We load lathes from a gantry, and each arm must take out the finished part and put in the blank in one visit.
We need a pneumatic swivel head that carries two grippers at right angles and swaps them.

1. At each end position one gripper faces straight away from the arm's plate and the other square to that. One swing exchanges them, in 0.5 s at 6 bar.
2. Each gripper with its part weighs up to 1 kg, its centre of mass up to 50 mm in front of its base.
3. Turning torque: 3.5 N m at 6 bar. Supply: 3 to 8 bar, through two 4 mm hoses from our 5/2 valve.
4. Each end position can be set by ±2.5° and is reported by a 24 V signal.
5. Static loads: 800 N along the turning axis, either way; 200 N across it at the end farthest from the arm.
6. At most 125 mm from the arm's plate to the base of the gripper that faces away from it. Without grippers, the turning part stays within a 150 mm circle and the head weighs at most 2.5 kg.
7. The arm's plate takes four M6 screws on 40 by 62 mm, and two 6 mm pins 62 mm apart on the pattern's middle line.
8. Gripper bases measure 60 by 68 mm, with four M5 screws on 40 by 58 mm and two 5 mm pins 58 mm apart on the middle line. Their two air ports lie 11 mm apart, 9.9 mm from the pattern's centre.
9. Each gripper needs two air lines, fed from M5 threads on the fixed side, and two M8 three-pole sockets for its sensors. Two four-core leads carry these signals away. No hose or lead to the arm may follow the swing.
10. Coolant and chips; 5 to 60 °C.
11. 600 heads a year, from a shop that mills and turns metal. It drills no deeper than ten diameters.

---

**Half a turn at 45 degrees**

I start with the swap. If the grippers make a quarter turn about an axis square to both, the side one comes into place but the other goes on to the far side. Half a turn about the line that halves the angle between them exchanges them exactly. So the swivel axis stands at 45° to the arm's plate, and the grippers sit on the two outer faces of a V-shaped carrier.

I put the centre of each gripper's screw pattern 30 mm off the axis. A gripper's centre of mass then lies 30 + 50/√2 = 65 mm out. Two of them make 2 × 1 × 0.065² = 0.0085 kg m²; with the carrier and the grippers' own size I take 0.011. Half a turn in 0.5 s is 6.3 rad/s on average. If the peak is twice that, the stop must absorb ½ × 0.011 × 12.6² = 0.9 J. With one face empty, gravity turns the carrier with 9.81 × 0.065 × 0.71 = 0.45 N m.

**Two racks on one pinion**

A vane would give the torque. One 22 mm high, reaching from 9 to 29 mm radius, makes 0.6 × 22 × (29² − 9²)/2 = 5.0 N m before friction. But its square corners are hard to seal, and adjustable, damped stops would need a lever outside. A rack piston has round seals and a straight stroke with room for a shock absorber.

A single piston would need a bore of about 22 × √2 = 31 mm. That adds 9 mm to the housing's height, and its rack pushes the pinion sideways. Two 22 mm pistons on opposite sides push in opposite directions, so their side forces cancel while it turns.

The pinion has module 1 and 21 teeth, a pitch radius of 10.5 mm, so half a turn takes π × 10.5 = 33 mm of stroke. Its root is 18.5 mm across and leaves 2.75 mm round the 13 mm bore that I need for air and leads. With 19 teeth that wall would be 1.75 mm. Each piston has a 52 mm rack flat and 6.5 mm at each end for a guide ring and a lip seal: 65 mm. Piston plus stroke gives the housing's 98 mm.

At 6 bar a piston pushes with 380 mm² × 0.6 = 228 N. I allow 37 N for seals and 7% for teeth and guide rings, which leaves 177 N. The pair gives 2 × 177 × 10.5 = 3.7 N m. The same sum at 3 bar gives 1.5 N m, still three times the gravity load.

Each piston carries a bought shock absorber, M10 × 1 with 7 mm stroke and 6 J, which meets a stop screw in the right cover. Each stop ends one direction, so one absorber takes the thrust of both pistons: at 8 bar 608 N × 7 mm = 4.3 J, plus 0.9 J, so 5.2 J of 6. The teeth of the stopped piston pass the other's 304 N and about 124 N from the moving mass. On 9 mm of common width that is 428/(9 × 1 × 0.33) = 144 N/mm² at the root, which suits case-hardened 16MnCr5. The stop screws are M8 × 1, so half a turn shifts an end by 2.7°.

**Holding the shaft**

The 200 N at the carrier's tip acts 55 mm below the lower bearing, which makes 11 N m. The bearings are 33.5 mm apart, so the upper one sees 328 N and the lower one 528 N. At a stop the racks no longer balance: both push the shaft the same way, with 304 + 428 = 732 N, about half on each bearing. At worst that makes 700 N on the upper one and 890 N on the lower. Above I use a double-row angular contact bearing, 17 × 26 × 7, which also holds the shaft both ways. With 800 N of thrust its equivalent load is 700 + 0.76 × 800 = 1308 N, against a static rating of 2100 N. The lower one, 25 × 37 × 7, floats and is rated at 2600 N. The shaft's 18 mm neck over its 13 mm bore bends at 11.4 N m / 417 mm³ = 27 N/mm².

**Air and signals through the joint**

Hoses with slack are ruled out, so the gripper air goes through the shaft. Five O-rings in the base part four ring channels round it. From there down to the flange, a drilled 2.5 mm channel would be about 30 diameters deep. Instead I mill four grooves in the outside of a mild steel sleeve and copper braze it into the pinion before hardening. Inside the sleeve a PTFE tube holds the eight sensor cores. A slip ring would allow endless turning, which nobody needs. The cores simply twist 90° each way from mid swing over about 110 mm. They lie 40° off straight at mid swing, so at worst the twist is 130°, which shears the skin of a 1 mm core by 0.5 × 2.27/110 = 1.0%. They end on a small board behind each socket plate, with two M8 sockets a side.

The pistons' air enters by two throttle valves in the right cover. Each valve feeds the chamber beside it and, by an airway through the housing, the diagonally opposite one at the left end. A straight 98 mm airway would be 20 diameters deep and would cut the upper bearing's seat. So each is two 5 mm drillings, one from each end, that slant outward and meet beside the bearing.

**Making and assembling it**

At 600 a year I mill the housing, covers, base, carrier and socket plates from 6061-T6. All but the socket plates are hard anodised, and in the cylinders that coat is the running surface. Pinion, sleeve, pistons and stop screws are turned. Hobbing, brazing, hardening, grinding, anodising, the rubber gaskets and lead grips, and the circuit boards must be bought in; suppliers are still to be found. Bearings, seals, absorbers, valves, sensors, gland and sockets are bought.

The bearings go into the warmed housing first. The pistons follow, the front one flush with the left end and the rear one with the right. The shaft then slides in from below with its dowel hole toward a mark on the housing; one tooth wrong shows as 3 mm at a piston's end. Shim and circlip, covers, base, carrier and socket plates follow. The shaft is a sliding fit in both bearings, so it comes out by hand for new piston seals. One of the two base screws is reached through the mounting face, so this is work for the bench.

**Check against the brief**

- Swap and gripper directions: met by the geometry. The 0.5 s is to be tested.
- 1 kg a face: 5.2 J of the absorber's 6 J at 8 bar. That margin is thin, and throttles set too fast will use it up; to be tested.
- Torque: 3.7 N m worked out against 3.5. The friction is an estimate; to be tested.
- 3 to 8 bar: the torque suffices at 3 bar and the absorber at 8, both by calculation; to be tested. Each throttle valve takes one 4 mm hose.
- End positions: setting met, ±3° against ±2.5°, with a magnetic sensor for each end. Whether it reads a magnet sunk in a steel piston through 3 mm of housing is to be tested.
- Static loads: met by the bearing and shaft figures above. An upward push may lift the shaft 0.05 mm before the base catches the bearing.
- Size: met. Arm to gripper base is 110 mm of 125, and the carrier's corners sweep 132 mm of 150.
- Mass: about 2 kg by estimate, against 2.5; to be weighed.
- Arm and gripper patterns, air ports, sockets and leads: met, with M6 on 40 × 62 mm, M5 on 40 × 58 mm, pins 62 and 58 mm apart, air ports 11 mm apart and 9.9 mm off centre, and two sockets a side. No hose or lead to the arm moves with the swing.
- Coolant, chips and temperature: to be tested. Chips could wedge in the 0.5 mm gap over the carrier's corners; if they do, it must be widened. Both screws of a socket plate sit near its top, so the gasket is squeezed least at the lower tip. If it leaks there, a clamp must be added in the carrier's free M3 hole below.
- Drilling depth: met. The long airways are 9.9 diameters deep. The sleeve's bore is 8.5 mm wide, so its length is 84.4/8.5 = 9.93 diameters; at 8.2 mm, which would be enough for the PTFE tube, it would be 10.3. Under the air grooves 5.2 − 4.25 = 0.95 mm of wall remains.

Four weak spots remain. Only air holds the end positions; there is no brake. Without air one loaded gripper may turn the carrier, so the buyer must still say whether a lock is needed. The carrier's corners pass 0.5 mm under the housing and would shear a finger, so the machine needs a guard. Stops and throttles are set by hand behind it, so the machine also needs a valve, ahead of the 5/2 valve, that cuts off and vents the pistons' air, but not the grippers', when the guard opens, and refills the cylinders slowly afterwards; gravity's 0.45/0.066 = 7 N at a corner remains. Guard and valve have to come with the machine, which the buyer hasn't confirmed, and the head's manual, still to be written, must forbid running it without them. The right cover's lower edge stands 1.8 mm past the plane of the tool face next to it. The 60 mm gripper base clears it, but one that overhangs the face's upper edge by more than 4 mm would not. The gland stands past the plane of the arm's plate, so on that side the plate must end within 33 mm of its pattern's centre; I have yet to ask for its outline.

design.py (build123d, millimetres) builds the pieces and their assembly, and ends with product, the parts list, where each made piece names the folder of its shop programs. Its other words: bodies: what moves as one, the first standing still; joins: how the copies of a body hold; joints: a tree, each at 0 in the pose drawn; stops: copies that meet at the end of a range; couples: gears, screws, belts and cables; followers: pushed along until they touch; cables: drawn only; order: each copy with the way it comes from, and how far; show: about six seconds of the product at work; stands: false if it is held, hung or bolted down; mounted: what a wall, door or bench holds; part_of: the larger machine; yearly: how many are made in a year; spec: the ratings, loads, sizes and flows of such a product; drives: what moves each axis; tools: tool points with their payload; tolerances: datums, sizes and fits that matter, by piece. Part 1 of 2:

FILE: design.py
"""Pneumatic swivel head for two grippers: twin rack pistons turn a V-shaped carrier by half a turn."""
import math

from build123d import *


# ---- Threads, holes and seals
PITCH = {2: 0.4, 3: 0.5, 4: 0.7, 5: 0.8, 6: 1.0}
CLEARANCE = {2: 2.2, 3: 3.4, 4: 4.5, 6: 6.6}
CAP_HEAD = {2: (3.8, 1.5), 3: (5.5, 2.5), 4: (7, 3), 6: (10, 5)}  # ISO 4762: head and key
DRILL_POINT = 118
LEAD_IN = 0.4
CHANNEL_D = 3.2  # air drillings
CORD = 1.5  # of all O-rings
SEAT_DEPTH = 1.15  # squeezes a face ring by 23%
PORT_RING_D = 3
PORT_SEAT_D = PORT_RING_D + 2 * CORD
DOWEL_D, DOWEL_LENGTH = 4, 10  # ISO 2338
DOWEL_TIGHT, DOWEL_FREE = DOWEL_D - 0.02, DOWEL_D + 0.02
DOWEL_SET, DOWEL_FREE_DEPTH = 5, 5.5  # depth of the tight and of the free hole
PLUG_THREAD, PLUG_SUNK = {3: 4.1, 4: 5.4, 5: 6.5}, 0.3  # the tap runs 1.5 pitches past each plug
SPOT_D, SPOT_DEPTH = 6, 1.2  # spot face for an M5 plug on a chamfered edge
PLUG_NOTCH_DEPTH = 3.2  # on the housing it is a notch, open to the top

# ---- Rack and pinion
MODULE, TEETH, PRESSURE_ANGLE, BACKLASH, FACE_WIDTH = 1, 21, 20, 0.04, 10
PITCH_R = MODULE * TEETH / 2
TOOTH_PITCH = math.pi * MODULE
SWIVEL = 180
STROKE = math.radians(SWIVEL) * PITCH_R

# ---- Housing; its origin lies on the swivel axis, level with the pistons
HOUSING_LENGTH, HOUSING_HEIGHT, HOUSING_CHAMFER = 98, 37, 3
HOUSING_DEPTH = 66
HOUSING_Z = 71.5
END_X, SIDE_Y, TOP_Z = HOUSING_LENGTH / 2, HOUSING_DEPTH / 2, HOUSING_HEIGHT / 2
BORE_D, BORE_Y, BORE_LEAD_IN = 22, 19, 0.5
BORE_COAT_ROOM = 0.03  # the cylinders are reamed this much over; their hard anodising, on which seals and guide rings run, brings them to H8
# The double-row 3803 above holds the shaft both ways: 800 N of thrust are 610 N of its static 2100. The 6805 below floats, and takes side load only.
LOWER_BEARING, UPPER_BEARING = (25, 37, 7), (17, 26, 7)  # bore, outside, width
SHAFT_SEAL = (30, 37, 4)  # under the lower bearing
SEAT_GRIP = 0.01  # a light press round both bearings
LOWER_SEAT_D, UPPER_SEAT_D = LOWER_BEARING[1] - SEAT_GRIP, UPPER_BEARING[1] - SEAT_GRIP
LOWER_SEAT_DEPTH, UPPER_SEAT_DEPTH = SHAFT_SEAL[2] + LOWER_BEARING[2], 5  # the upper bearing stands proud and centres the base
BOSS_D, BOSS_Z = 42, -24
RELIEF_D, RELIEF_DEPTH = 33, 0.5  # clears the lower bearing's inner ring
GEAR_ROOM_D = 23.8
CHANNEL_Z, CROSS_X = 14, -18
VALVE_Y = 9.5
AIRWAY_D, AIRWAY_DEPTH = 5, 49.5  # each long airway is two drillings, one from each end, that meet beside the upper bearing
AIRWAY_MOUTH, AIRWAY_KNEE = (8.2, 13.5), (16.8, 14.6)  # y and z
AIRWAY_SEAT_D = AIRWAY_D + 2 * CORD
UPPER_PORT, LOWER_PORT = (-7.5, 12.5), (-2, -7)  # y and z where the two airways enter the left cover
BASE_SCREWS = [(-30, 0), (30, 0)]
BASE_DOWEL, BASE_DOWEL_SLOT = (-44, 0), 1  # it only clocks the base, in a slot that points at the axis
COVER_DOWEL = (1.5, 0)  # off centre, so that no cover fits upside down
TIMING_MARK, TIMING_MARK_D, TIMING_MARK_DEPTH = (26, 0), 2, 0.4  # the flange's dowel hole points at it as the pinion goes in
BASE_THREAD, COVER_THREAD, SWITCH_THREAD = 15, 9, 6.5
SWITCH_X = 20  # beyond the end places of the rear piston's magnet, so that each sensor can be set to answer in the last millimetre
SWITCH_SCREW_X, SWITCH_SCREW_Z = 4.5, -11.5
SWITCH_SCREWS = [(side * SWITCH_X + hand * SWITCH_SCREW_X, SWITCH_SCREW_Z) for side in (-1, 1) for hand in (-1, 1)]

# ---- End covers; the origin is the middle of the face on the housing
LEFT_THICK, RIGHT_THICK = 9.5, 13
COVER_DROP = 0.3  # the covers stay clear of the base
COVER_RING_D = 23
COVER_SEAT_D = COVER_RING_D + 2 * CORD
PISTON_ROOM_D, PISTON_ROOM_DEPTH = 22.6, 1.6
LINK_D = 2.5  # from a cross drilling into a chamber
LEFT_SCREWS = [(y * 29, z * 14.2) for y in (-1, 1) for z in (-1, 1)]
NOTCH_Y, NOTCH_Z, NOTCH_R, NOTCH_DEPTH = 25, 10.3, 3.5, 4.5
LEFT_LOWER_X = -6.2  # the cross drilling from the front
LEFT_UPPER_X, LEFT_UPPER_Z = -5.8, 5.5  # the one from the rear
RIGHT_SCREWS = [(-27.5, -13.7), (27.5, -13.7), (0, -13.5), (0, 13.5)]
RIGHT_SINK_D, RIGHT_SINK_DEPTH = 7.5, 4.4
RIGHT_CROSS_X = 4.5
RIGHT_PORT_DEPTH = 6.5
RISER_Y, VALVE_THREAD = 11, 5.5

# ---- Stop screws, M8 x 1: half a turn of one moves that end of the swing by 2.7 degrees
STOP_D, STOP_PITCH, STOP_LENGTH, STOP_CHAMFER = 8, 1, 20, 0.7
STOP_KEY, STOP_KEY_DEPTH, STOP_PILOT_D, STOP_PILOT_DEPTH = 4, 4, 4.1, 5.5
STOP_HEAD_D, STOP_HEAD, STOP_HEAD_CHAMFER = 9.9, 5.6, 0.3  # a plain head inside the cover carries the seal, and keeps the screw from coming out
STOP_RING_D, STOP_GROOVE_D, STOP_GROOVE_WIDTH, STOP_GROOVE_Z = 7.5, 7.6, 2, 3.4
STOP_RELIEF_D, STOP_RELIEF = 6.5, 1.6  # the thread's run-out
STOP_SEAT_D, STOP_SEAT_DEPTH = 10, 6.3  # the plain bore in which the head runs
STOP_NUT_FLATS, STOP_NUT_HEIGHT = 13, 4  # ISO 4035

# ---- Rack pistons along x, teeth toward +y
PISTON_D, PISTON_LENGTH, PISTON_CHAMFER = 21.6, 65, 0.4  # at the end of its stroke, a piston is flush with the housing's end
CUP_HEIGHT, CUP_SQUEEZE = 2.2, 0.2
SEAL_X, SEAL_GROOVE_D, SEAL_GROOVE_WIDTH, SEAL_GROOVE_R = 30.2, 17, 2.6, 0.5
GUIDE_X, GUIDE_GROOVE_D, GUIDE_GROOVE_WIDTH = 26.8, 18.9, 2.6  # a guide ring at each end keeps the steel 0.2 off the bore
GUIDE_WIDTH, GUIDE_THICK, GUIDE_GAP = 2.5, 1.53, 1
RACK_LINE = BORE_Y - PITCH_R
RACK_GAPS, RACK_FLAT = 15, 52  # long enough for 3 degrees more at each end
RACK_SHIFT = -TOOTH_PITCH / 4  # lets two like racks mesh with an odd number of teeth
CLOCK_SLOT, CLOCK_SLOT_DEPTH = (12, 4), 2.5  # along the teeth: the fitting tool holds the rack square by it
MAGNET_D, MAGNET_HEIGHT, MAGNET_FLOOR, MAGNET_PLAY, MAGNET_GLUE = 6, 3, 7.2, 0.1, 0.15
POCKET_R = 0.5  # round the floors of slot and magnet seat, against cracks in the quench
# One shock absorber takes the thrust of both pistons: at 8 bar, 608 N over its stroke are 4.3 J, and the carrier with two 1 kg grippers adds 0.9 J, of its 6 J
DAMPER_D, DAMPER_PITCH, DAMPER_LENGTH, DAMPER_STROKE = 10, 1, 47, 7
DAMPER_COLLAR, DAMPER_THREAD, DAMPER_SINK_D, DAMPER_SINK_R = 3.5, 12, 14, 0.8
DAMPER_ROOM, DAMPER_TAPPED = DAMPER_LENGTH + 1, DAMPER_COLLAR + DAMPER_THREAD + 2

# ---- Pinion shaft; its origin is the flange's underside
FLANGE_D, FLANGE_THICK, FLANGE_PLAY, FLANGE_GAP = 42, 7, 0.03, 0.5
PINION_Z = HOUSING_Z + BOSS_Z - FLANGE_GAP - FLANGE_THICK
PINION_LENGTH, NECK_D, NECK_FILLET, TRACK_D, PINION_BORE = 84.5, 18, 0.5, 16.95, 13
JOURNAL_PLAY = 0.01  # the shaft slides in both bearings, and comes out by hand for timing and for new piston seals
LOWER_JOURNAL_Z = FLANGE_THICK + FLANGE_GAP + SHAFT_SEAL[2]
LOWER_JOURNAL_TOP = LOWER_JOURNAL_Z + LOWER_BEARING[2] - 1.5
COLLAR_TOP, COLLAR_LEAD, COLLAR_LEAD_LENGTH = LOWER_JOURNAL_Z - 0.3, 0.4, 1  # the shaft seal runs on this collar
TEETH_Z = HOUSING_Z - PINION_Z - 4  # within the racks' width, and a hob's run-out above the lower journal
UPPER_JOURNAL_Z = HOUSING_Z + TOP_Z - UPPER_SEAT_DEPTH - PINION_Z
SHOULDER_D, SHOULDER_LENGTH, SHOULDER_RAMP = 18.8, 1.5, 1  # under the upper bearing; it just passes between the racks
UNDERCUTS = [(LOWER_BEARING[0] - 0.4, COLLAR_TOP), (UPPER_BEARING[0] - 0.4, UPPER_JOURNAL_Z)]  # diameter and shoulder: the grinding wheel's run-outs
SHIM_BORE, SHIM_D, SHIM_THICK = 17.1, 20, 1.1  # bears on the inner ring only; ground to take up its play on the shaft
CLIP_GROOVE_D, CLIP_GROOVE_WIDTH, CLIP_THICK = 16.2, 1.1, 1  # DIN 471
SHIM_Z = UPPER_JOURNAL_Z + UPPER_BEARING[2]
CLIP_Z = SHIM_Z + SHIM_THICK + CLIP_THICK - CLIP_GROOVE_WIDTH
TRACK_LEAD, TRACK_LEAD_LENGTH = 0.6, 1.6
WAIST_D, WAIST_WIDTH, WAIST_RAMP = 16.45, 2.2, 0.7  # each feed hole opens in a waist, so that no rotary seal touches its edge on the way in
AIR_ANGLES, AIR_R, AIR_Z, AIR_D, FEED_D = (30, 150, 210, 330), 11, 4.3, 2.5, 2
AIR_PORTS = [(AIR_R * math.cos(math.radians(a)), AIR_R * math.sin(math.radians(a))) for a in AIR_ANGLES]
FLANGE_SCREWS = [(x * 11, y * 13.5) for x in (-1, 1) for y in (-1, 1)]
FLANGE_DOWEL = (17.7, 0)
GAP_ANGLE = -90  # from the dowel hole to a gap between two teeth, within half a degree
KEY_POCKET, KEY_POCKET_R, KEY_DEPTH = (13.3, 17), 3, 1

# ---- Channel sleeve: four air grooves outside, the leads' liner inside
# Drilled, the channels would be 30 diameters deep. The steel sleeve is copper brazed into the soft pinion instead, and the two are hardened as one
SLEEVE_D, SLEEVE_BORE, SLEEVE_HEAD_D, SLEEVE_FLATS, SLEEVE_HEAD = 12.97, 8.5, 16, 13.1, 0.9  # a narrower bore would be over ten diameters deep
FLUTE_WIDTH, FLUTE_FLOOR, SLEEVE_MOUTH = 3, 5.2, 0.4
LINER_D, LINER_BORE, LINER_LENGTH = 8, 6, 86.5

# ---- Base; its origin lies on the swivel axis, in its underside
BASE_Z = HOUSING_Z + TOP_Z
BASE_HEIGHT, BASE_LEFT, BASE_RIGHT, BASE_TOP_LEFT, BASE_TOP_RIGHT = 51.5, -56.5, 57.5, -7.5, 9
BASE_WEB, BASE_DEPTH = 52, 72
MOUNT_THICK = 10
MOUNT_LINE, SLOPE_LINE = BASE_HEIGHT - BASE_TOP_LEFT, BASE_HEIGHT + BASE_TOP_RIGHT  # z - x on the mounting face, z + x on the free slope
MOUNT_RIM_LINE = MOUNT_LINE - MOUNT_THICK * math.sqrt(2)
BASE_OUTLINE = [(BASE_LEFT, 0), (BASE_RIGHT, 0), (BASE_RIGHT, SLOPE_LINE - BASE_RIGHT), (BASE_TOP_RIGHT, BASE_HEIGHT), (BASE_TOP_LEFT, BASE_HEIGHT), (BASE_LEFT, MOUNT_LINE + BASE_LEFT)]
MOUNT_FLANGE = [BASE_OUTLINE[0], (-MOUNT_RIM_LINE, 0), (BASE_HEIGHT - MOUNT_RIM_LINE, BASE_HEIGHT), *BASE_OUTLINE[-2:]]
MOUNT_CENTRE_X = (BASE_LEFT + BASE_TOP_LEFT) / 2
MOUNT_PATTERN, MOUNT_PIN_D = (40, 62), 6  # four M6 and two H7 pin holes
MOUNT_POCKET, MOUNT_POCKET_R, MOUNT_POCKET_DEPTH = (36, 42), 6, 11
PILOT_D, PILOT_DEPTH = UPPER_BEARING[1] + 0.02, UPPER_BEARING[2] - UPPER_SEAT_DEPTH + 0.05  # on the upper bearing; its floor takes the upward thrust
PILOT_LEAD_IN, CLIP_ROOM_D, CLIP_ROOM_DEPTH = 0.3, 24.2, 4.4
SHAFT_ROOM_D, SHAFT_ROOM_TOP = 17.2, 37
ROTARY_RING_D, RING_GROOVE_D, RING_GROOVE_WIDTH, RING_PITCH = 17, 19.6, 2, 6  # squeezes a ring by 12% without stretching it
RING_CHANNEL_D, RING_CHANNEL_WIDTH = 20.8, 1.2  # too narrow to take a ring by mistake
RING_CHANNELS = [9.5 + k * RING_PITCH for k in range(4)]
RING_SEALS = [RING_CHANNELS[0] + (k - 0.5) * RING_PITCH for k in range(5)]
FEEDS = list(zip((5.8, 5.8, -4.3, -4.3), (1, -1, 1, -1), RING_CHANNELS))  # x, side and z of each cross drilling
FEED_DEPTH, FEED_THREAD, FEED_PLUG_SUNK, FEED_PORT_Y, PORT_THREAD = 19, 7, 3, 14.5, 6
BASE_SINK_D, BASE_SINK_Z = 11, 7
GLAND_D, GLAND_PITCH, GLAND_THREAD = 12, 1.5, 9
GLAND_DRILLED, LEAD_HOLE_D = 11.5, 7  # the liner is shut in under this hole

# ---- Carrier; its origin is the middle of the tip
CARRIER_WIDTH, CARRIER_HEIGHT, TIP_FLAT, LEG_THICK, LEG_FILLET = 113, 52.5, 13, 8.5, 6
CARRIER_WEB, CARRIER_DEPTH = 48, 68
LEG_APEX = LEG_THICK * math.sqrt(2) - TIP_FLAT / 2
CARRIER_HALF = [(TIP_FLAT / 2, 0), (CARRIER_WIDTH / 2, (CARRIER_WIDTH - TIP_FLAT) / 2), (CARRIER_WIDTH / 2, CARRIER_HEIGHT)]
CARRIER_OUTLINE = CARRIER_HALF + [(-x, z) for x, z in reversed(CARRIER_HALF)]
TOP_RELIEF_D, TOP_RELIEF_Z = 87, 51.5
BOSS_ROOM_D, BOSS_ROOM_Z = 43.5, PINION_Z + FLANGE_THICK
TOOL_CENTRE_X, TOOL_PATTERN, TOOL_PIN_D = 30, (40, 58), 5  # four M5 and two H7 pin holes on each tool face
TOOL_PORT_X = 23
TOOL_PORT_DEPTH = (TOOL_PORT_X - AIR_PORTS[0][0]) * math.sqrt(2) + 1.5
AIR_DROP_Z = 2 * TOOL_PORT_X - AIR_PORTS[0][0] - TIP_FLAT / 2
FLANGE_SINK_D, FLANGE_SINK_Z = 8, PINION_Z - 6
LEAD_WAY_WIDTH, LEAD_WAY_HEIGHT, LEAD_WAY_Z = 9, 15, 31.5  # a room behind each plate holds a service loop
LEAD_CROSS_D = 6  # joins both rooms to the hole under the liner
GRIP_Y, GRIP_THICK, GRIP_OVER, GRIP_HOLE = 6, 4, 0.8, 2.2  # a rubber grip on each room's floor keeps the twist from the plug
DRAIN_WIDTH = 6  # lets coolant out of the boss's room at both ends
TIP_HOLE_Z, TIP_THREAD, PLATE_THREAD = 10.7, 6, 7.5

# ---- Socket plate; its origin lies between the sockets, in the face on the carrier
SOCKET_Z, SOCKET_X, SOCKET_D, SOCKET_PITCH = 40, 9, 8, 0.5
PLATE_WIDTH, PLATE_TOP, PLATE_APEX, PLATE_THICK, PLATE_CORNER, PLATE_TIP = 56, 11.5, -22, 13, 2, 5
PLATE_SCREWS = [(-24, 8), (24, 8)]
PLATE_SINK_D, PLATE_SINK_DEPTH = 6, 3.2
ROOM_WIDTH, ROOM_WALL, ROOM_R, ROOM_DEPTH = 38, 3.5, 3, 6  # for the board
PIN_ROOM_WIDTH, PIN_ROOM_DEPTH = 26.5, 8.2  # under all its copper, with over 1 mm to the ledge
GASKET_THICK, GASKET_SEAT, GASKET_SEAT_DEPTH, GASKET_PLAY = 1, 2.3, 0.8, 0.2
BOARD_THICK, BOARD_PLAY, BOARD_THREAD = 1.6, 0.5, 4.2
BOARD_SCREWS = [(-15.5, 4), (15.5, 4)]
SOCKET_PINS, SOCKET_PIN_D, SOCKET_PIN_HOLE = {1: (-1.7, 0), 3: (1.7, 0), 4: (0, 1.7)}, 0.8, 1.1  # M8 A-coded, IEC 61076-2-104, seen from behind
HEADER_Y, HEADER_PITCH, HEADER_PIN_HOLE = LEAD_WAY_Z - SOCKET_Z, 2, 0.75  # JST PH, four poles
HEADER_PINS = [(0, HEADER_Y + (1.5 - k) * HEADER_PITCH) for k in range(4)]
HEADER_SIZE, LEAD_PLUG_TOP = (4.5, 9.9, 6), 8

# ---- Fittings
VALVE_TILTS = (8, 0)  # the outlets swivel freely
VALVE_RING_X, VALVE_OUTLET_Y, VALVE_OUTLET_TOP = 4.4, -9.5, 16
LEAD_D, LEAD_SPREAD, LEAD_ANGLE = 4, 2.1, 40
CORE_D, CORE_RING, CORE_LOOP = 1, 1.9, 3.3  # the stripped cores, the circle on which they lie in the liner, and the radius of their service loops
SOCKET_NUT_ANGLES = (8, 35)
SWITCH_THICK, SWITCH_LUG, SWITCH_TRAVEL = 12, 4.5, 4
SWITCH_PLUG_Z = 7.5  # lets the cable plug pass the mounting flange

DOWN = (Align.CENTER, Align.CENTER, Align.MAX)
UP = (Align.CENTER, Align.CENTER, Align.MIN)
MOUNT_NORMAL, SLOPE_NORMAL = Vector(-1, 0, 1).normalized(), Vector(1, 0, 1).normalized()


# ---- Features that several pieces share
def on(normal, *points):
    """Places for holes in a face that looks along normal."""
    return Locations(*[Plane(Vector(p), z_dir=normal).location for p in points])


def point_length(d):
    return d / 2 / math.tan(math.radians(DRILL_POINT / 2))


def core(d):
    """Tap drill of a coarse thread."""
    return round(d - PITCH[d], 2)


def sink(d, depth):
    """A flat-bottomed round recess."""
    Cylinder(d / 2, depth, align=DOWN, mode=Mode.SUBTRACT)


def drill(d, depth):
    """A blind hole with the drill's point; depth is that of its full diameter."""
    sink(d, depth)
    with Locations((0, 0, -depth)):
        Cone(0, d / 2, point_length(d), align=DOWN, mode=Mode.SUBTRACT)


def tap(d, thread, depth=None):
    """A tapped blind hole, drilled two pitches deeper unless it goes on as an airway."""
    drill(core(d), depth or thread + 2 * PITCH[d])
    sink(d, thread)


def lead_in(d, width=LEAD_IN, length=None):
    Cone(d / 2, d / 2 + width, length or width, align=DOWN, mode=Mode.SUBTRACT)


def dowel_hole(d, depth):
    """Reamed to depth, drilled 0.6 deeper."""
    drill(DOWEL_D - 0.2, depth + 0.6)
    sink(d, depth)
    lead_in(d)


def circles(part, d):
    return part.edges().filter_by(GeomType.CIRCLE).filter_by(lambda edge: math.isclose(edge.radius, d / 2))


def rounded(corners):
    """A sketch through corners (x, y, radius)."""
    with BuildSketch() as sketch:
        Polygon(*[c[:2] for c in corners], align=None)
        for x, y, radius in corners:
            if radius > 0:
                fillet(sketch.vertices().sort_by_distance((x, y, 0))[0], radius)
    return sketch.sketch


def bar_outline(drop=0):
    """Section of housing and covers, as y and z."""
    half = [(SIDE_Y - HOUSING_CHAMFER, -TOP_Z), (SIDE_Y, HOUSING_CHAMFER - TOP_Z), (SIDE_Y, TOP_Z - HOUSING_CHAMFER), (SIDE_Y - HOUSING_CHAMFER + drop, TOP_Z - drop)]
    return half + [(-y, z) for y, z in reversed(half)]


def shield(width, top, apex, corner, tip):
    """Corners of the socket plate's five-sided shape."""
    return [(0, apex, tip), (width / 2, apex + width / 2, corner), (width / 2, top, corner), (-width / 2, top, corner), (-width / 2, apex + width / 2, corner)]


def room_outline(grown=0.0, width=ROOM_WIDTH):
    """The board's room in the socket plate, grown all round."""
    wall = ROOM_WALL - grown
    return shield(width + 2 * grown, PLATE_TOP - wall, PLATE_APEX + wall * math.sqrt(2), ROOM_R + grown, ROOM_R + grown)


def airway(end, side):
    """Mouth of one drilling of a long airway, in the floor of its ring's seat, and the way that leads out of it."""
    mouth = Vector(end * (END_X - SEAT_DEPTH), side * AIRWAY_MOUTH[0], AIRWAY_MOUTH[1])
    return mouth, (mouth - Vector(0, side * AIRWAY_KNEE[0], AIRWAY_KNEE[1])).normalized()


def face_points(centre, normal, pattern):
    """Four screw holes and two pin holes of a sloping face."""
    along = Vector(0, 1, 0).cross(normal)
    at = lambda u, side: centre + along * u + Vector(0, side * pattern[1] / 2, 0)
    return [at(u * pattern[0] / 2, side) for u in (-1, 1) for side in (-1, 1)], [at(0, side) for side in (-1, 1)]


def tool_normal(side):
    return Vector(side, 0, -1).normalized()


def tool_point(side, x=TOOL_CENTRE_X, y=0.0):
    return Vector(side * x, y, x - TIP_FLAT / 2)


def feed_port(x, side, z):
    """Mouth and depth of the port on the free slope that meets a cross drilling."""
    depth = (SLOPE_LINE - x - z) / math.sqrt(2)
    return Vector(x, side * FEED_PORT_Y, z) + SLOPE_NORMAL * depth, depth


def radial(angle):
    return Vector(math.cos(math.radians(angle)), math.sin(math.radians(angle)), 0)


PLATE_OUTLINE = shield(PLATE_WIDTH, PLATE_TOP, PLATE_APEX, PLATE_CORNER, PLATE_TIP)
MOUNT_CENTRE = Vector(MOUNT_CENTRE_X, 0, MOUNT_LINE + MOUNT_CENTRE_X)
AIRWAY_PORTS = [(side * AIRWAY_MOUTH[0], AIRWAY_MOUTH[1]) for side in (-1, 1)]
FEED_HEIGHTS = [BASE_Z + z - PINION_Z for z in RING_CHANNELS]
BORE_LEAD_LENGTH = BORE_LEAD_IN / math.tan(math.radians(30))
CROSS_Y = SIDE_Y - PLUG_NOTCH_DEPTH
CROSS_DEPTHS = {-1: CROSS_Y - AIRWAY_KNEE[0] + 2, 1: CROSS_Y - LOWER_PORT[0]}  # the housing's front and rear cross drillings
DROP_DEPTH, OUTLET_DEPTH = TOP_Z - LOWER_PORT[1] + 2, END_X + CROSS_X - 0.5
RIGHT_CROSS_DEPTH, RISER_DEPTH = SIDE_Y - VALVE_Y - 0.5, TOP_Z + CHANNEL_Z - 0.7
LEFT_DRILLINGS = [((LEFT_UPPER_X, SIDE_Y, LEFT_UPPER_Z), (0, 1, 0), 5, SIDE_Y - UPPER_PORT[0]),  # mouth, its normal, plug, depth
                  ((LEFT_UPPER_X, UPPER_PORT[0], TOP_Z - COVER_DROP), (0, 0, 1), 4, TOP_Z - COVER_DROP - LEFT_UPPER_Z - 0.5),
                  ((LEFT_LOWER_X, -SIDE_Y, LOWER_PORT[1]), (0, -1, 0), 4, SIDE_Y + LOWER_PORT[0] + 0.5)]
LEFT_LINKS = [UPPER_PORT, LOWER_PORT, (BORE_Y, LEFT_UPPER_Z), (-BORE_Y, LOWER_PORT[1])]


# ---- Made pieces
def make_housing():
    with BuildPart() as housing:
        with BuildSketch(Plane.YZ):
            Polygon(*bar_outline(), align=None)
        extrude(amount=END_X, both=True)
        with Locations((0, 0, BOSS_Z)):
            Cylinder(BOSS_D / 2, -BOSS_Z, align=UP)
        # cylinders
        with on((1, 0, 0), (END_X, -BORE_Y, 0), (END_X, BORE_Y, 0)):
            sink(BORE_D, HOUSING_LENGTH)
        for end in (-1, 1):
            with on((end, 0, 0), (end * END_X, -BORE_Y, 0), (end * END_X, BORE_Y, 0)):
                lead_in(BORE_D, BORE_LEAD_IN, BORE_LEAD_LENGTH)
        # seats of the bearings and the shaft seal, and the pinion's room
        with on((0, 0, -1), (0, 0, BOSS_Z)):
            sink(LOWER_SEAT_D, LOWER_SEAT_DEPTH)
            lead_in(LOWER_SEAT_D)
            sink(RELIEF_D, LOWER_SEAT_DEPTH + RELIEF_DEPTH)
            sink(GEAR_ROOM_D, TOP_Z - BOSS_Z)
        with Locations((0, 0, TOP_Z)):
            sink(UPPER_SEAT_D, UPPER_SEAT_DEPTH)
            lead_in(UPPER_SEAT_D)
        with on((0, 0, -1), (*TIMING_MARK, -TOP_Z)):
            drill(TIMING_MARK_D, TIMING_MARK_DEPTH)
        # two long airways from end to end
        for end in (-1, 1):
            with on((end, 0, 0), *[(end * END_X, *p) for p in AIRWAY_PORTS]):
                sink(AIRWAY_SEAT_D, SEAT_DEPTH)
            for side in (-1, 1):
                mouth, out = airway(end, side)
                with on(out, mouth + out):
                    drill(AIRWAY_D, AIRWAY_DEPTH + 1)
        # the front cross drilling is a plugged gauge port; the rear one leads its airway to a drop and on to the lower port
        for side, depth in CROSS_DEPTHS.items():
            with BuildSketch(Plane.XZ.offset(-side * CROSS_Y)):
                with Locations((CROSS_X, TOP_Z)):
                    SlotCenterToCenter(2 * (TOP_Z - CHANNEL_Z), SPOT_D, rotation=90)
            extrude(amount=-side * PLUG_NOTCH_DEPTH, mode=Mode.SUBTRACT)
            with on((0, side, 0), (CROSS_X, side * CROSS_Y, CHANNEL_Z)):
                tap(5, PLUG_THREAD[5], depth)
        with Locations((CROSS_X, LOWER_PORT[0], TOP_Z)):
            drill(CHANNEL_D, DROP_DEPTH)
            sink(PORT_SEAT_D, SEAT_DEPTH)
        with on((-1, 0, 0), (-END_X, *LOWER_PORT)):
            drill(CHANNEL_D, OUTLET_DEPTH)
        # fixings of base, covers and switches
        with Locations(*[(*p, TOP_Z) for p in BASE_SCREWS]):
            tap(6, BASE_THREAD)
        with Locations((*BASE_DOWEL, TOP_Z)):
            dowel_hole(DOWEL_TIGHT, DOWEL_SET)
        for end, screws in ((-1, LEFT_SCREWS), (1, RIGHT_SCREWS)):
            with on((end, 0, 0), *[(end * END_X, *p) for p in screws]):
                tap(4, COVER_THREAD)
            with on((end, 0, 0), (end * END_X, *COVER_DOWEL)):
                dowel_hole(DOWEL_TIGHT, DOWEL_SET)
        with on((0, 1, 0), *[(x, SIDE_Y, z) for x, z in SWITCH_SCREWS]):
            tap(3, SWITCH_THREAD)
    return housing.part


def cover_face(inward):
    """What both covers have on the housing's side: ring seats, room for the pistons' ends, dowel hole."""
    with on((inward, 0, 0), (0, -BORE_Y, 0), (0, BORE_Y, 0)):
        sink(COVER_SEAT_D, SEAT_DEPTH)
        sink(PISTON_ROOM_D, PISTON_ROOM_DEPTH)
    with on((inward, 0, 0), (0, *COVER_DOWEL)):
        dowel_hole(DOWEL_FREE, DOWEL_FREE_DEPTH)


def make_left_cover():
    with BuildPart() as cover:
        with BuildSketch(Plane.YZ):
            Polygon(*bar_outline(COVER_DROP), align=None)
        extrude(amount=-LEFT_THICK)
        with BuildSketch(Plane.YZ.offset(-LEFT_THICK)):
            with GridLocations(2 * (NOTCH_Y + TOP_Z / 2), 2 * (NOTCH_Z + TOP_Z / 2), 2, 2):
                RectangleRounded(TOP_Z, TOP_Z, NOTCH_R)
        extrude(amount=NOTCH_DEPTH, mode=Mode.SUBTRACT)
        cover_face(1)
        with on((1, 0, 0), (0, *LOWER_PORT)):
            sink(PORT_SEAT_D, SEAT_DEPTH)
        with on((1, 0, 0), *[(0, *p) for p in LEFT_SCREWS]):
            sink(CLEARANCE[4], LEFT_THICK)
        # the airways change sides here: the upper one to the rear chamber, the lower one to the front
        for mouth, normal, size, depth in LEFT_DRILLINGS:
            with on(normal, mouth):
                tap(size, PLUG_THREAD[size], depth)
        with on((1, 0, 0), *[(0, *p) for p in LEFT_LINKS]):
            drill(LINK_D, -LEFT_UPPER_X)
    return cover.part


def make_right_cover():
    with BuildPart() as cover:
        with BuildSketch(Plane.YZ):
            Polygon(*bar_outline(COVER_DROP), align=None)
        extrude(amount=RIGHT_THICK)
        cover_face(-1)
        with on((1, 0, 0), *[(RIGHT_THICK, *p) for p in RIGHT_SCREWS]):
            CounterBoreHole(CLEARANCE[4] / 2, RIGHT_SINK_D / 2, RIGHT_SINK_DEPTH)
        with on((-1, 0, 0), (0, -BORE_Y, 0), (0, BORE_Y, 0)):
            CounterBoreHole(STOP_D / 2, STOP_SEAT_D / 2, STOP_SEAT_DEPTH)
        with on((-1, 0, 0), (PISTON_ROOM_DEPTH, -BORE_Y, 0), (PISTON_ROOM_DEPTH, BORE_Y, 0)):
            lead_in(STOP_SEAT_D)
        # each valve feeds an airway of the housing straight on, and its own chamber by a cross drilling and a riser
        with on((1, 0, 0), (RIGHT_THICK, -VALVE_Y, CHANNEL_Z), (RIGHT_THICK, VALVE_Y, CHANNEL_Z)):
            tap(5, VALVE_THREAD)
        with on((-1, 0, 0), *[(0, *p) for p in AIRWAY_PORTS]):
            drill(CHANNEL_D, RIGHT_PORT_DEPTH)
        for side in (-1, 1):
            with on((0, side, 0), (RIGHT_CROSS_X, side * SIDE_Y, CHANNEL_Z)):
                tap(5, SPOT_DEPTH + PLUG_THREAD[5], RIGHT_CROSS_DEPTH)
                sink(SPOT_D, SPOT_DEPTH)
        with on((0, 0, -1), (RIGHT_CROSS_X, -RISER_Y, -TOP_Z), (RIGHT_CROSS_X, RISER_Y, -TOP_Z)):
            tap(4, PLUG_THREAD[4], RISER_DEPTH)
        with on((-1, 0, 0), (0, -RISER_Y, 0), (0, RISER_Y, 0)):
            drill(LINK_D, RIGHT_CROSS_X)
    return cover.part


def make_base():
    with BuildPart() as base:
        with BuildSketch(Plane.XZ):
            Polygon(*BASE_OUTLINE, align=None)
        extrude(amount=BASE_WEB / 2, both=True)
        with BuildSketch(Plane.XZ):
            Polygon(*MOUNT_FLANGE, align=None)
        extrude(amount=BASE_DEPTH / 2, both=True)
        # mounting face
        screws, pins = face_points(MOUNT_CENTRE, MOUNT_NORMAL, MOUNT_PATTERN)
        with on(MOUNT_NORMAL, *screws):
            sink(6, MOUNT_THICK + 1)
        with on(MOUNT_NORMAL, *pins):
            sink(MOUNT_PIN_D, MOUNT_THICK + 1)
            lead_in(MOUNT_PIN_D)
        with BuildSketch(Plane(MOUNT_CENTRE, x_dir=SLOPE_NORMAL, z_dir=MOUNT_NORMAL)):
            RectangleRounded(*MOUNT_POCKET, MOUNT_POCKET_R)
        extrude(amount=-MOUNT_POCKET_DEPTH, mode=Mode.SUBTRACT)
        # rotary feed-through: five seal grooves part four ring channels
        with on((0, 0, -1), (0, 0, 0)):
            sink(PILOT_D, PILOT_DEPTH)
            lead_in(PILOT_D, PILOT_LEAD_IN)
            sink(CLIP_ROOM_D, CLIP_ROOM_DEPTH)
            sink(SHAFT_ROOM_D, SHAFT_ROOM_TOP)
        with on((0, 0, -1), (0, 0, CLIP_ROOM_DEPTH)):
            lead_in(SHAFT_ROOM_D)
        with Locations(*[(0, 0, z) for z in RING_SEALS]):
            Cylinder(RING_GROOVE_D / 2, RING_GROOVE_WIDTH, mode=Mode.SUBTRACT)
        with Locations(*[(0, 0, z) for z in RING_CHANNELS]):
            Cylinder(RING_CHANNEL_D / 2, RING_CHANNEL_WIDTH, mode=Mode.SUBTRACT)
        for x, side, z in FEEDS:
            with on((0, side, 0), (x, side * BASE_WEB / 2, z)):
                tap(3, FEED_THREAD, FEED_DEPTH)
            mouth, depth = feed_port(x, side, z)
            with on(SLOPE_NORMAL, mouth):
                tap(5, PORT_THREAD, depth)  # M5 air port
        with Locations((0, 0, BASE_HEIGHT)):
            sink(GLAND_D, GLAND_THREAD)  # M12 x 1.5 cable entry, IEC 60423
            drill(GLAND_D - GLAND_PITCH, GLAND_DRILLED)
            sink(LEAD_HOLE_D, BASE_HEIGHT - SHAFT_ROOM_TOP)
        # fixing to the housing
        with Locations(*[(*p, BASE_HEIGHT) for p in BASE_SCREWS]):
            CounterBoreHole(CLEARANCE[6] / 2, BASE_SINK_D / 2, BASE_HEIGHT - BASE_SINK_Z)
        with BuildSketch():
            with Locations(BASE_DOWEL):
                SlotCenterToCenter(BASE_DOWEL_SLOT, DOWEL_FREE)
        extrude(amount=DOWEL_FREE_DEPTH, mode=Mode.SUBTRACT)
    return base.part


def make_carrier():
    with BuildPart() as carrier:
        with BuildSketch(Plane.XZ):
            Polygon(*CARRIER_OUTLINE, align=None)
        extrude(amount=CARRIER_DEPTH / 2, both=True)
        # the web stands back from the legs on both sides
        hollow = rounded([(0, LEG_APEX, LEG_FILLET), (CARRIER_HEIGHT, LEG_APEX + CARRIER_HEIGHT, 0), (-CARRIER_HEIGHT, LEG_APEX + CARRIER_HEIGHT, 0)])
        for side in (-1, 1):
            extrude(Plane.XZ.offset(side * CARRIER_WEB / 2) * hollow, amount=side * CARRIER_DEPTH, mode=Mode.SUBTRACT)
            with on((0, side, 0), *[(x, side * CARRIER_WEB / 2, SOCKET_Z + y) for x, y in PLATE_SCREWS]):
                tap(3, PLATE_THREAD)
            with on((0, side, 0), (0, side * CARRIER_WEB / 2, TIP_HOLE_Z)):
                tap(3, TIP_THREAD)
        # seat of the pinion's flange
        with Locations((0, 0, CARRIER_HEIGHT)):
            sink(TOP_RELIEF_D, CARRIER_HEIGHT - TOP_RELIEF_Z)
            sink(BOSS_ROOM_D, CARRIER_HEIGHT - BOSS_ROOM_Z)
            sink(FLANGE_D, CARRIER_HEIGHT - PINION_Z)
        with Locations((0, 0, BOSS_ROOM_Z)):
            lead_in(FLANGE_D)
        with Locations((*FLANGE_DOWEL, PINION_Z)):
            dowel_hole(DOWEL_TIGHT, DOWEL_SET)
        with on((0, 0, -1), *[(*p, 0) for p in FLANGE_SCREWS]):
            CounterBoreHole(CLEARANCE[4] / 2, FLANGE_SINK_D / 2, FLANGE_SINK_Z)
        with Locations((0, 0, BOSS_ROOM_Z)):
            Box(CARRIER_WIDTH, DRAIN_WIDTH, CARRIER_HEIGHT, align=UP, mode=Mode.SUBTRACT)
        # the leads' way to both socket plates
        for side in (-1, 1):
            with BuildSketch(Plane.XZ.offset(side * GRIP_Y)):
                with Locations((0, LEAD_WAY_Z)):
                    SlotOverall(LEAD_WAY_HEIGHT, LEAD_WAY_WIDTH, rotation=90)
            extrude(amount=side * CARRIER_DEPTH, mode=Mode.SUBTRACT)
        with on((0, 1, 0), (0, GRIP_Y, LEAD_WAY_Z)):
            sink(LEAD_CROSS_D, 2 * GRIP_Y)
        with Locations((0, 0, PINION_Z)):
            drill(LEAD_HOLE_D, PINION_Z - LEAD_WAY_Z)
        # gripper air, and the tool faces; the rings for these ports come with the grippers
        with Locations(*[(*p, PINION_Z) for p in AIR_PORTS]):
            drill(AIR_D, PINION_Z - AIR_DROP_Z)
            sink(PORT_SEAT_D, SEAT_DEPTH)
        for side in (-1, 1):
            normal = tool_normal(side)
            with on(normal, *[tool_point(side, TOOL_PORT_X, hand * AIR_PORTS[0][1]) for hand in (-1, 1)]):
                drill(CHANNEL_D, TOOL_PORT_DEPTH)
                sink(PORT_SEAT_D, SEAT_DEPTH)
            screws, pins = face_points(tool_point(side), normal, TOOL_PATTERN)
            with on(normal, *screws):
                sink(5, LEG_THICK + 1)
            with on(normal, *pins):
                sink(TOOL_PIN_D, LEG_THICK + 1)
                lead_in(TOOL_PIN_D)
    return carrier.part


def pinion_gap():
    """One gap between two involute teeth, on the x axis."""
    pressure = math.radians(PRESSURE_ANGLE)
    base_r, root_r, tip_r = PITCH_R * math.cos(pressure), PITCH_R - 1.25 * MODULE, PITCH_R + 1.1 * MODULE
    involute = lambda a: math.tan(a) - a
    half_gap = lambda r: (TOOTH_PITCH / 2 + BACKLASH) / (2 * PITCH_R) - involute(pressure) + involute(math.acos(min(base_r / r, 1)))
    at = lambda r, hand: (r * math.cos(half_gap(r)), hand * r * math.sin(half_gap(r)))
    radii = [base_r + (tip_r - base_r) * k / 6 for k in range(7)]
    with BuildSketch() as gap:
        with BuildLine():
            for hand in (-1, 1):
                Spline(*[at(r, hand) for r in radii])
            Polyline(at(base_r, -1), at(root_r, -1), at(root_r, 1), at(base_r, 1))
            Line(at(tip_r, -1), at(tip_r, 1))
        make_face()
    return gap.sketch


def pinion_profile(stock=0.0):
    """Outside of the pinion shaft as radius and height, from the flange up; stock is left on what is ground."""
    flange, collar, neck, tip = (FLANGE_D - FLANGE_PLAY) / 2 + stock, SHAFT_SEAL[0] / 2 + stock, NECK_D / 2, PITCH_R + MODULE
    lower, upper, track = (LOWER_BEARING[0] - JOURNAL_PLAY) / 2 + stock, (UPPER_BEARING[0] - JOURNAL_PLAY) / 2 + stock, TRACK_D / 2 + stock
    lower_top, teeth_top, shoulder = LOWER_JOURNAL_TOP, TEETH_Z + FACE_WIDTH, UPPER_JOURNAL_Z - SHOULDER_LENGTH
    floor, rim = WAIST_WIDTH / 2, WAIST_WIDTH / 2 + WAIST_RAMP * (track - WAIST_D / 2) / ((TRACK_D - WAIST_D) / 2)
    waists = [point for z in FEED_HEIGHTS for point in ((track, z - rim), (WAIST_D / 2, z - floor), (WAIST_D / 2, z + floor), (track, z + rim))]
    return [(flange - LEAD_IN, 0), (flange, LEAD_IN), (flange, FLANGE_THICK), (collar, FLANGE_THICK),
            (collar, COLLAR_TOP - COLLAR_LEAD_LENGTH * (1 + stock / COLLAR_LEAD)), (SHAFT_SEAL[0] / 2 - COLLAR_LEAD, COLLAR_TOP),
            (lower, COLLAR_TOP), (lower, lower_top - LEAD_IN - stock), (lower - LEAD_IN - stock, lower_top), (neck, lower_top),
            (neck, TEETH_Z), (tip, TEETH_Z), (tip, teeth_top - LEAD_IN), (tip - LEAD_IN, teeth_top), (neck, teeth_top),
            (neck, shoulder - SHOULDER_RAMP), (SHOULDER_D / 2, shoulder), (SHOULDER_D / 2, UPPER_JOURNAL_Z), (upper, UPPER_JOURNAL_Z),
            (upper, CLIP_Z), (CLIP_GROOVE_D / 2, CLIP_Z), (CLIP_GROOVE_D / 2, CLIP_Z + CLIP_GROOVE_WIDTH), (track, CLIP_Z + CLIP_GROOVE_WIDTH), *waists,
            (track, PINION_LENGTH - TRACK_LEAD_LENGTH * (1 + stock / TRACK_LEAD)), (TRACK_D / 2 - TRACK_LEAD, PINION_LENGTH)]


def make_pinion():
    gap = pinion_gap()
    with BuildPart() as pinion:
        with BuildSketch(Plane.XZ):
            Polygon((PINION_BORE / 2, 0), *pinion_profile(), (PINION_BORE / 2, PINION_LENGTH), align=None)
        revolve(axis=Axis.Z)
        fillet([*circles(pinion, NECK_D).sort_by(Axis.Z)[:3], circles(pinion, SHAFT_SEAL[0]).sort_by(Axis.Z)[0]], NECK_FILLET)
        with BuildSketch(Plane.XZ):
            with Locations(*[(size / 2, z) for size, z in UNDERCUTS]):
                SlotOverall(4 * NECK_FILLET, 2 * NECK_FILLET, align=(Align.MIN, Align.MIN))
        revolve(axis=Axis.Z, mode=Mode.SUBTRACT)
        with BuildSketch(Plane.XY.offset(TEETH_Z - NECK_FILLET)):
            with PolarLocations(0, TEETH, GAP_ANGLE):
                add(gap)
        extrude(amount=FACE_WIDTH + 2 * NECK_FILLET, mode=Mode.SUBTRACT)
        with BuildSketch():
            RectangleRounded(*KEY_POCKET, KEY_POCKET_R)  # keys the sleeve's head
        extrude(amount=KEY_DEPTH, mode=Mode.SUBTRACT)
        # each gripper channel: in from its ring, down the sleeve, out through the flange
        for angle, height in zip(AIR_ANGLES, FEED_HEIGHTS):
            with on(radial(angle), radial(angle) * (TRACK_D / 2 + 1) + (0, 0, height)):
                sink(FEED_D, 4)
            with on(radial(angle), radial(angle) * (FLANGE_D / 2) + (0, 0, AIR_Z)):
                sink(core(3), (FLANGE_D - PINION_BORE) / 2 + 1)
                sink(3, PLUG_THREAD[3])
        with on((0, 0, -1), *[(*p, 0) for p in AIR_PORTS]):
            drill(FEED_D, AIR_Z)
        with on((0, 0, -1), *[(*p, 0) for p in FLANGE_SCREWS]):
            sink(4, FLANGE_THICK)
        with on((0, 0, -1), (*FLANGE_DOWEL, 0)):
            sink(DOWEL_FREE, FLANGE_THICK)
            lead_in(DOWEL_FREE)
    return pinion.part


def make_channel_sleeve():
    bore, head_z = SLEEVE_BORE / 2, KEY_DEPTH - SLEEVE_HEAD
    with BuildPart() as sleeve:
        with BuildSketch(Plane.XZ):
            Polygon((bore + SLEEVE_MOUTH, head_z), (SLEEVE_HEAD_D / 2, head_z), (SLEEVE_HEAD_D / 2, KEY_DEPTH), (SLEEVE_D / 2, KEY_DEPTH),
                    (SLEEVE_D / 2, PINION_LENGTH - LEAD_IN), (SLEEVE_D / 2 - LEAD_IN, PINION_LENGTH), (bore + SLEEVE_MOUTH, PINION_LENGTH),
                    (bore, PINION_LENGTH - SLEEVE_MOUTH), (bore, head_z + SLEEVE_MOUTH), align=None)
        revolve(axis=Axis.Z)
        Box(SLEEVE_FLATS, 2 * SLEEVE_HEAD_D, PINION_LENGTH, align=UP, mode=Mode.INTERSECT)
        for angle in AIR_ANGLES:
            with BuildSketch(Plane(radial(angle) * FLUTE_FLOOR, x_dir=(0, 0, 1), z_dir=radial(angle))):
                with Locations(((AIR_Z + FEED_HEIGHTS[-1]) / 2, 0)):
                    SlotCenterToCenter(FEED_HEIGHTS[-1] - AIR_Z, FLUTE_WIDTH)
            extrude(amount=SLEEVE_D, mode=Mode.SUBTRACT)
    return sleeve.part


def make_shim_ring():
    with BuildPart() as shim:
        Cylinder(SHIM_D / 2, SHIM_THICK, align=UP)
        Hole(SHIM_BORE / 2)
    return shim.part


def make_piston():
    end, flank = PISTON_LENGTH / 2, math.tan(math.radians(PRESSURE_ANGLE))
    half_gap = lambda height: (TOOTH_PITCH / 2 + BACKLASH) / 2 + height * flank
    with BuildPart() as piston:
        Cylinder(PISTON_D / 2, PISTON_LENGTH, rotation=(0, 90, 0))
        chamfer(piston.edges().filter_by(GeomType.CIRCLE), PISTON_CHAMFER)
        with BuildSketch(Plane.XY):
            with Locations((-SEAL_X, SEAL_GROOVE_D / 2), (SEAL_X, SEAL_GROOVE_D / 2)):
                RectangleRounded(SEAL_GROOVE_WIDTH, PISTON_D / 2, SEAL_GROOVE_R, align=(Align.CENTER, Align.MIN))
            with Locations((-GUIDE_X, GUIDE_GROOVE_D / 2), (GUIDE_X, GUIDE_GROOVE_D / 2)):
                Rectangle(GUIDE_GROOVE_WIDTH, PISTON_D / 2, align=(Align.CENTER, Align.MIN))
        revolve(axis=Axis.X, mode=Mode.SUBTRACT)
        # rack toward +y, magnet toward -y
        with BuildSketch(Plane.XY):
            with Locations((0, RACK_LINE + MODULE)):
                Rectangle(RACK_FLAT, PISTON_D, align=(Align.CENTER, Align.MIN))
            with Locations((RACK_SHIFT, RACK_LINE)):
                with GridLocations(TOOTH_PITCH, 0, RACK_GAPS, 1):
                    root, top = -1.25 * MODULE, 1.1 * MODULE
                    Polygon((-half_gap(root), root), (half_gap(root), root), (half_gap(top), top), (-half_gap(top), top), align=None)
        extrude(amount=PISTON_D, both=True, mode=Mode.SUBTRACT)
        with on((0, -1, 0), (0, -PISTON_D, 0)):
            sink(MAGNET_D + MAGNET_PLAY, PISTON_D - MAGNET_FLOOR + MAGNET_GLUE)
        fillet(circles(piston, MAGNET_D + MAGNET_PLAY), POCKET_R)
        # blind, so that the chambers stay apart
        with on((1, 0, 0), (end, 0, 0)):
            drill(DAMPER_D - DAMPER_PITCH, DAMPER_ROOM)
            sink(DAMPER_D, DAMPER_TAPPED)
            sink(DAMPER_SINK_D, DAMPER_COLLAR)
        fillet(circles(piston, DAMPER_SINK_D).sort_by(Axis.X)[0], DAMPER_SINK_R)
        with BuildSketch(Plane.YZ.offset(-end)):
            SlotOverall(*CLOCK_SLOT, rotation=90)
        extrude(amount=CLOCK_SLOT_DEPTH, mode=Mode.SUBTRACT)
        fillet(piston.edges(Select.LAST).group_by(Axis.X)[-1], POCKET_R)
    return piston.part


def make_stop_screw():
    """Its hard tip is at z = 0."""
    with BuildPart() as screw:
        Cylinder(STOP_HEAD_D / 2, STOP_HEAD, align=UP)
        chamfer(screw.edges().filter_by(GeomType.CIRCLE), STOP_HEAD_CHAMFER)
        Cylinder(STOP_D / 2, STOP_LENGTH, align=UP)
        chamfer(screw.edges().sort_by(Axis.Z)[-1], STOP_CHAMFER)
        with BuildSketch(Plane.XZ):
            with Locations((STOP_GROOVE_D / 2, STOP_GROOVE_Z)):
                Rectangle(CORD, STOP_GROOVE_WIDTH, align=(Align.MIN, Align.CENTER))
            with Locations((STOP_RELIEF_D / 2, STOP_HEAD)):
                Rectangle(STOP_PITCH, STOP_RELIEF, align=(Align.MIN, Align.MIN))
        revolve(axis=Axis.Z, mode=Mode.SUBTRACT)
        with Locations((0, 0, STOP_LENGTH)):
            drill(STOP_PILOT_D, STOP_PILOT_DEPTH)
        with BuildSketch(Plane.XY.offset(STOP_LENGTH)):
            RegularPolygon(STOP_KEY / 2, 6, major_radius=False)
        extrude(amount=-STOP_KEY_DEPTH, mode=Mode.SUBTRACT)
    return screw.part


def make_socket_plate():
    with BuildPart() as plate:
        extrude(rounded(PLATE_OUTLINE), amount=PLATE_THICK)
        extrude(rounded(room_outline(GASKET_SEAT)), amount=GASKET_SEAT_DEPTH, mode=Mode.SUBTRACT)
        extrude(rounded(room_outline()), amount=ROOM_DEPTH, mode=Mode.SUBTRACT)
        extrude(rounded(room_outline(width=PIN_ROOM_WIDTH)), amount=PIN_ROOM_DEPTH, mode=Mode.SUBTRACT)
        with Locations((-SOCKET_X, 0, PLATE_THICK), (SOCKET_X, 0, PLATE_THICK)):
            sink(SOCKET_D, PLATE_THICK - ROOM_DEPTH)  # M8 x 0.5
        with Locations(*[(*p, PLATE_THICK) for p in PLATE_SCREWS]):
            CounterBoreHole(CLEARANCE[3] / 2, PLATE_SINK_D / 2, PLATE_SINK_DEPTH)
        with on((0, 0, -1), *[(*p, ROOM_DEPTH) for p in BOARD_SCREWS]):
            tap(2, BOARD_THREAD)
    return plate.part


def make_plate_gasket():
    with BuildPart() as gasket:
        extrude(rounded(room_outline(GASKET_SEAT - GASKET_PLAY)), amount=GASKET_THICK)
        extrude(rounded(room_outline()), amount=GASKET_THICK, mode=Mode.SUBTRACT)
    return gasket.part


def make_lead_grip():
    with BuildPart() as grip:
        with BuildSketch():
            SlotOverall(LEAD_WAY_HEIGHT + GRIP_OVER, LEAD_WAY_WIDTH + GRIP_OVER, rotation=90)
            Circle(GRIP_HOLE / 2, mode=Mode.SUBTRACT)
        extrude(amount=GRIP_THICK)
    return grip.part

def make_distributor_board():
    with BuildPart() as board:
        extrude(rounded(room_outline(-BOARD_PLAY)), amount=BOARD_THICK)
        with Locations(*BOARD_SCREWS):
            Hole(CLEARANCE[2] / 2)
        with Locations((-SOCKET_X, 0), (SOCKET_X, 0)):
            with Locations(*SOCKET_PINS.values()):
                Hole(SOCKET_PIN_HOLE / 2)
        with Locations(*HEADER_PINS):
            Hole(HEADER_PIN_HOLE / 2)
    return board.part


# ---- Bought pieces, to their catalogue sizes
def hexagon(flats, z, height, across=None):
    """A hexagon from z up; across turns its corners off."""
    with BuildPart(mode=Mode.PRIVATE) as prism:
        with BuildSketch(Plane.XY.offset(z)):
            RegularPolygon(flats / 2, 6, major_radius=False)
            Circle((across or 2 * flats) / 2, mode=Mode.INTERSECT)
        extrude(amount=height)
    return prism.part


def make_cap_screw(d, length):
    head, key = CAP_HEAD[d]
    with BuildPart() as screw:
        Cylinder(head / 2, d, align=UP)
        chamfer(screw.edges().sort_by(Axis.Z)[-1], d / 12)
        Cylinder(d / 2, length, align=DOWN)
        chamfer(screw.edges().sort_by(Axis.Z)[0], 0.12 * d)
        add(hexagon(key, 0.45 * d, d), mode=Mode.SUBTRACT)
    return screw.part


def make_plug(d):
    with BuildPart() as plug:
        Cylinder(d / 2, d, align=DOWN)
        chamfer(plug.edges().sort_by(Axis.Z)[0], 0.12 * d)
        add(hexagon(d / 2, -0.4 * d, d), mode=Mode.SUBTRACT)
    return plug.part


def make_dowel():
    with BuildPart() as dowel:
        Cylinder(DOWEL_D / 2, DOWEL_LENGTH, align=UP)
        chamfer(dowel.edges().filter_by(GeomType.CIRCLE), 0.4)
    return dowel.part


def make_o_ring(d):
    with BuildPart() as ring:
        Torus((d + CORD) / 2, CORD / 2)
    return ring.part


def make_piston_seal():
    """A U-cup: its heel is at z = 0, and its lips face the chamber."""
    inner, outer = SEAL_GROOVE_D / 2, BORE_D / 2
    middle = (inner + outer) / 2
    with BuildPart() as seal:
        with BuildSketch(Plane.XZ):
            Polygon((inner + 0.5, 0), (outer - 0.3, 0), (outer - 0.2, 0.8), (outer + CUP_SQUEEZE, 1.8), (outer - 0.3, CUP_HEIGHT), (middle + 0.3, 1),
                    (middle - 0.3, 1), (inner + 0.3, CUP_HEIGHT), (inner - CUP_SQUEEZE, 1.7), (inner + 0.1, 0.5), align=None)
        revolve(axis=Axis.Z)
    return seal.part


def make_guide_ring():
    with BuildPart() as ring:
        with BuildSketch():
            Circle(GUIDE_GROOVE_D / 2 + GUIDE_THICK)
            Circle(GUIDE_GROOVE_D / 2, mode=Mode.SUBTRACT)
            Rectangle(BORE_D, GUIDE_GAP, align=(Align.MIN, Align.CENTER), mode=Mode.SUBTRACT)
        extrude(amount=GUIDE_WIDTH / 2, both=True)
    return ring.part


def make_shaft_seal():
    """Its outer face is at z = 0; one lip keeps coolant out and the other grease in, both drawn as they sit on the shaft."""
    shaft, bore, width = SHAFT_SEAL[0] / 2, SHAFT_SEAL[1] / 2, SHAFT_SEAL[2]
    with BuildPart() as seal:
        with BuildSketch(Plane.XZ):
            Polygon((shaft + 0.8, 0), (bore, 0), (bore, width - 0.5), (bore - 0.3, width), (bore - 1.2, width), (bore - 1.2, 1.2), (shaft + 1.3, 1.2),
                    (shaft + 0.6, 2.7), (shaft, 2.4), (shaft, 2.1), (shaft + 0.6, 1.2), (shaft, 0.7), (shaft, 0.4), align=None)
        revolve(axis=Axis.Z)
    return seal.part


def make_lead_liner():
    with BuildPart() as liner:
        Cylinder(LINER_D / 2, LINER_LENGTH, align=UP)
        Hole(LINER_BORE / 2)
    return liner.part


def bearing_split(bearing):
    return bearing[0] + 0.32 * (bearing[1] - bearing[0])


def make_inner_ring(bearing):
    with BuildPart() as ring:
        Cylinder(bearing_split(bearing) / 2, bearing[2], align=UP)
        Hole(bearing[0] / 2)
    return ring.part


def make_outer_ring(bearing):
    with BuildPart() as ring:
        Cylinder(bearing[1] / 2, bearing[2], align=UP)
        chamfer(ring.edges().filter_by(GeomType.CIRCLE), 0.3)
        Hole(bearing_split(bearing) / 2 + 0.05)
    return ring.part


def make_circlip():
    inner, width, lug, gap, eye = CLIP_GROOVE_D / 2, 2.3, 3.8, 3.3, 1.7
    with BuildPart() as clip:
        with BuildSketch():
            with Locations((0, 0.2 * width)):
                Circle(inner + 0.8 * width)
            Rectangle(gap + 4 * eye, inner + lug, align=(Align.CENTER, Align.MAX))
            Circle(inner + lug, mode=Mode.INTERSECT)
            Circle(inner, mode=Mode.SUBTRACT)
            Rectangle(gap, 2 * inner, align=(Align.CENTER, Align.MAX), mode=Mode.SUBTRACT)
            with Locations((-gap / 2 - eye, -inner - 1.5), (gap / 2 + eye, -inner - 1.5)):
                Circle(eye / 2, mode=Mode.SUBTRACT)
        extrude(amount=CLIP_THICK)
    return clip.part


def make_nut(d, flats, height):
    corner = flats / math.sqrt(3)
    bevel = (corner - flats / 2) * math.tan(math.radians(30))
    with BuildPart() as nut:
        with BuildSketch(Plane.XZ):
            Polygon((d / 2, 0), (flats / 2, 0), (corner + 0.1, bevel), (corner + 0.1, height - bevel), (flats / 2, height), (d / 2, height), align=None)
        revolve(axis=Axis.Z)
        add(hexagon(flats, 0, height), mode=Mode.INTERSECT)
    return nut.part


def make_magnet():
    with BuildPart() as magnet:
        Cylinder(MAGNET_D / 2, MAGNET_HEIGHT, align=UP)
        chamfer(magnet.edges().filter_by(GeomType.CIRCLE), 0.15)
    return magnet.part


def make_shock_absorber():
    """The collar's face, z = 0, is the hard stop."""
    with BuildPart() as body:
        add(hexagon(8, -DAMPER_COLLAR, DAMPER_COLLAR))
        with Locations((0, 0, -DAMPER_COLLAR)):
            Cylinder(6, 1, align=UP)
            Cylinder(DAMPER_D / 2, DAMPER_THREAD, align=DOWN)
            Cylinder(4.3, DAMPER_LENGTH - DAMPER_COLLAR, align=DOWN)
        sink(3.06, 6)
        with Locations((0, 0, -6)):
            sink(5.56, DAMPER_STROKE + 4)
    return body.part


def make_shock_absorber_rod():
    """Pushed right in."""
    with BuildPart() as rod:
        Cylinder(1.5, 6 + DAMPER_STROKE, align=DOWN)
        with Locations((0, 0, -6 - DAMPER_STROKE)):
            Cylinder(2.75, 4, align=DOWN)
    return rod.part


def make_throttle_valve():
    """Banjo throttle with a swivelling outlet; the M5 thread points to -x, the tube comes from +z."""
    with BuildPart() as valve:
        with on((1, 0, 0), (0, 0, 0)):
            Cylinder(2.5, 4, align=DOWN)
            Cylinder(4.3, 9.4, align=UP)
            add(hexagon(8, 9.4, 3.9, 8.8))
            Cylinder(2.9, 19.2, align=UP)
        chamfer(valve.faces().sort_by(Axis.X)[-1].edges(), 0.7)
        with Locations((19.2, 0, 0)):
            Box(2, 6, 0.8, mode=Mode.SUBTRACT)  # the needle's slot
        with on((0, -1, 0), (VALVE_RING_X, 0, 0)):
            Cylinder(4.2, 14, align=UP)
        chamfer(valve.faces().sort_by(Axis.Y)[0].edges(), 0.4)
        with BuildSketch(Plane.XZ.offset(-VALVE_OUTLET_Y)):
            with Locations((VALVE_RING_X, 0)):
                Polygon((0, 0), (3.4, 0), (3.4, 3.6), (4.7, 5.4), (4.7, VALVE_OUTLET_TOP - 0.5), (4.2, VALVE_OUTLET_TOP), (0, VALVE_OUTLET_TOP), align=None)
        revolve(axis=Axis((VALVE_RING_X, VALVE_OUTLET_Y, 0), (0, 0, 1)))
        with Locations((VALVE_RING_X + 1.5, VALVE_OUTLET_Y - 5.6, 9.5)):
            Box(5, 3, 0.9, mode=Mode.SUBTRACT)  # the notch in the outlet's side
        with on((-1, 0, 0), (-4, 0, 0)):
            sink(2.4, 4 + VALVE_RING_X + 1.5)
        with on((0, 1, 0), (VALVE_RING_X, 0, 0)):
            sink(2.8, 2 - VALVE_OUTLET_Y)
        with Locations((VALVE_RING_X, VALVE_OUTLET_Y, VALVE_OUTLET_TOP)):
            sink(6.4, 3)
            sink(4, 11)  # 4 mm tube
            sink(2.5, VALVE_OUTLET_TOP)
            with Locations((0, 0, -2)):
                sink(7.4, 1)  # keeps the release ring
    return valve.part
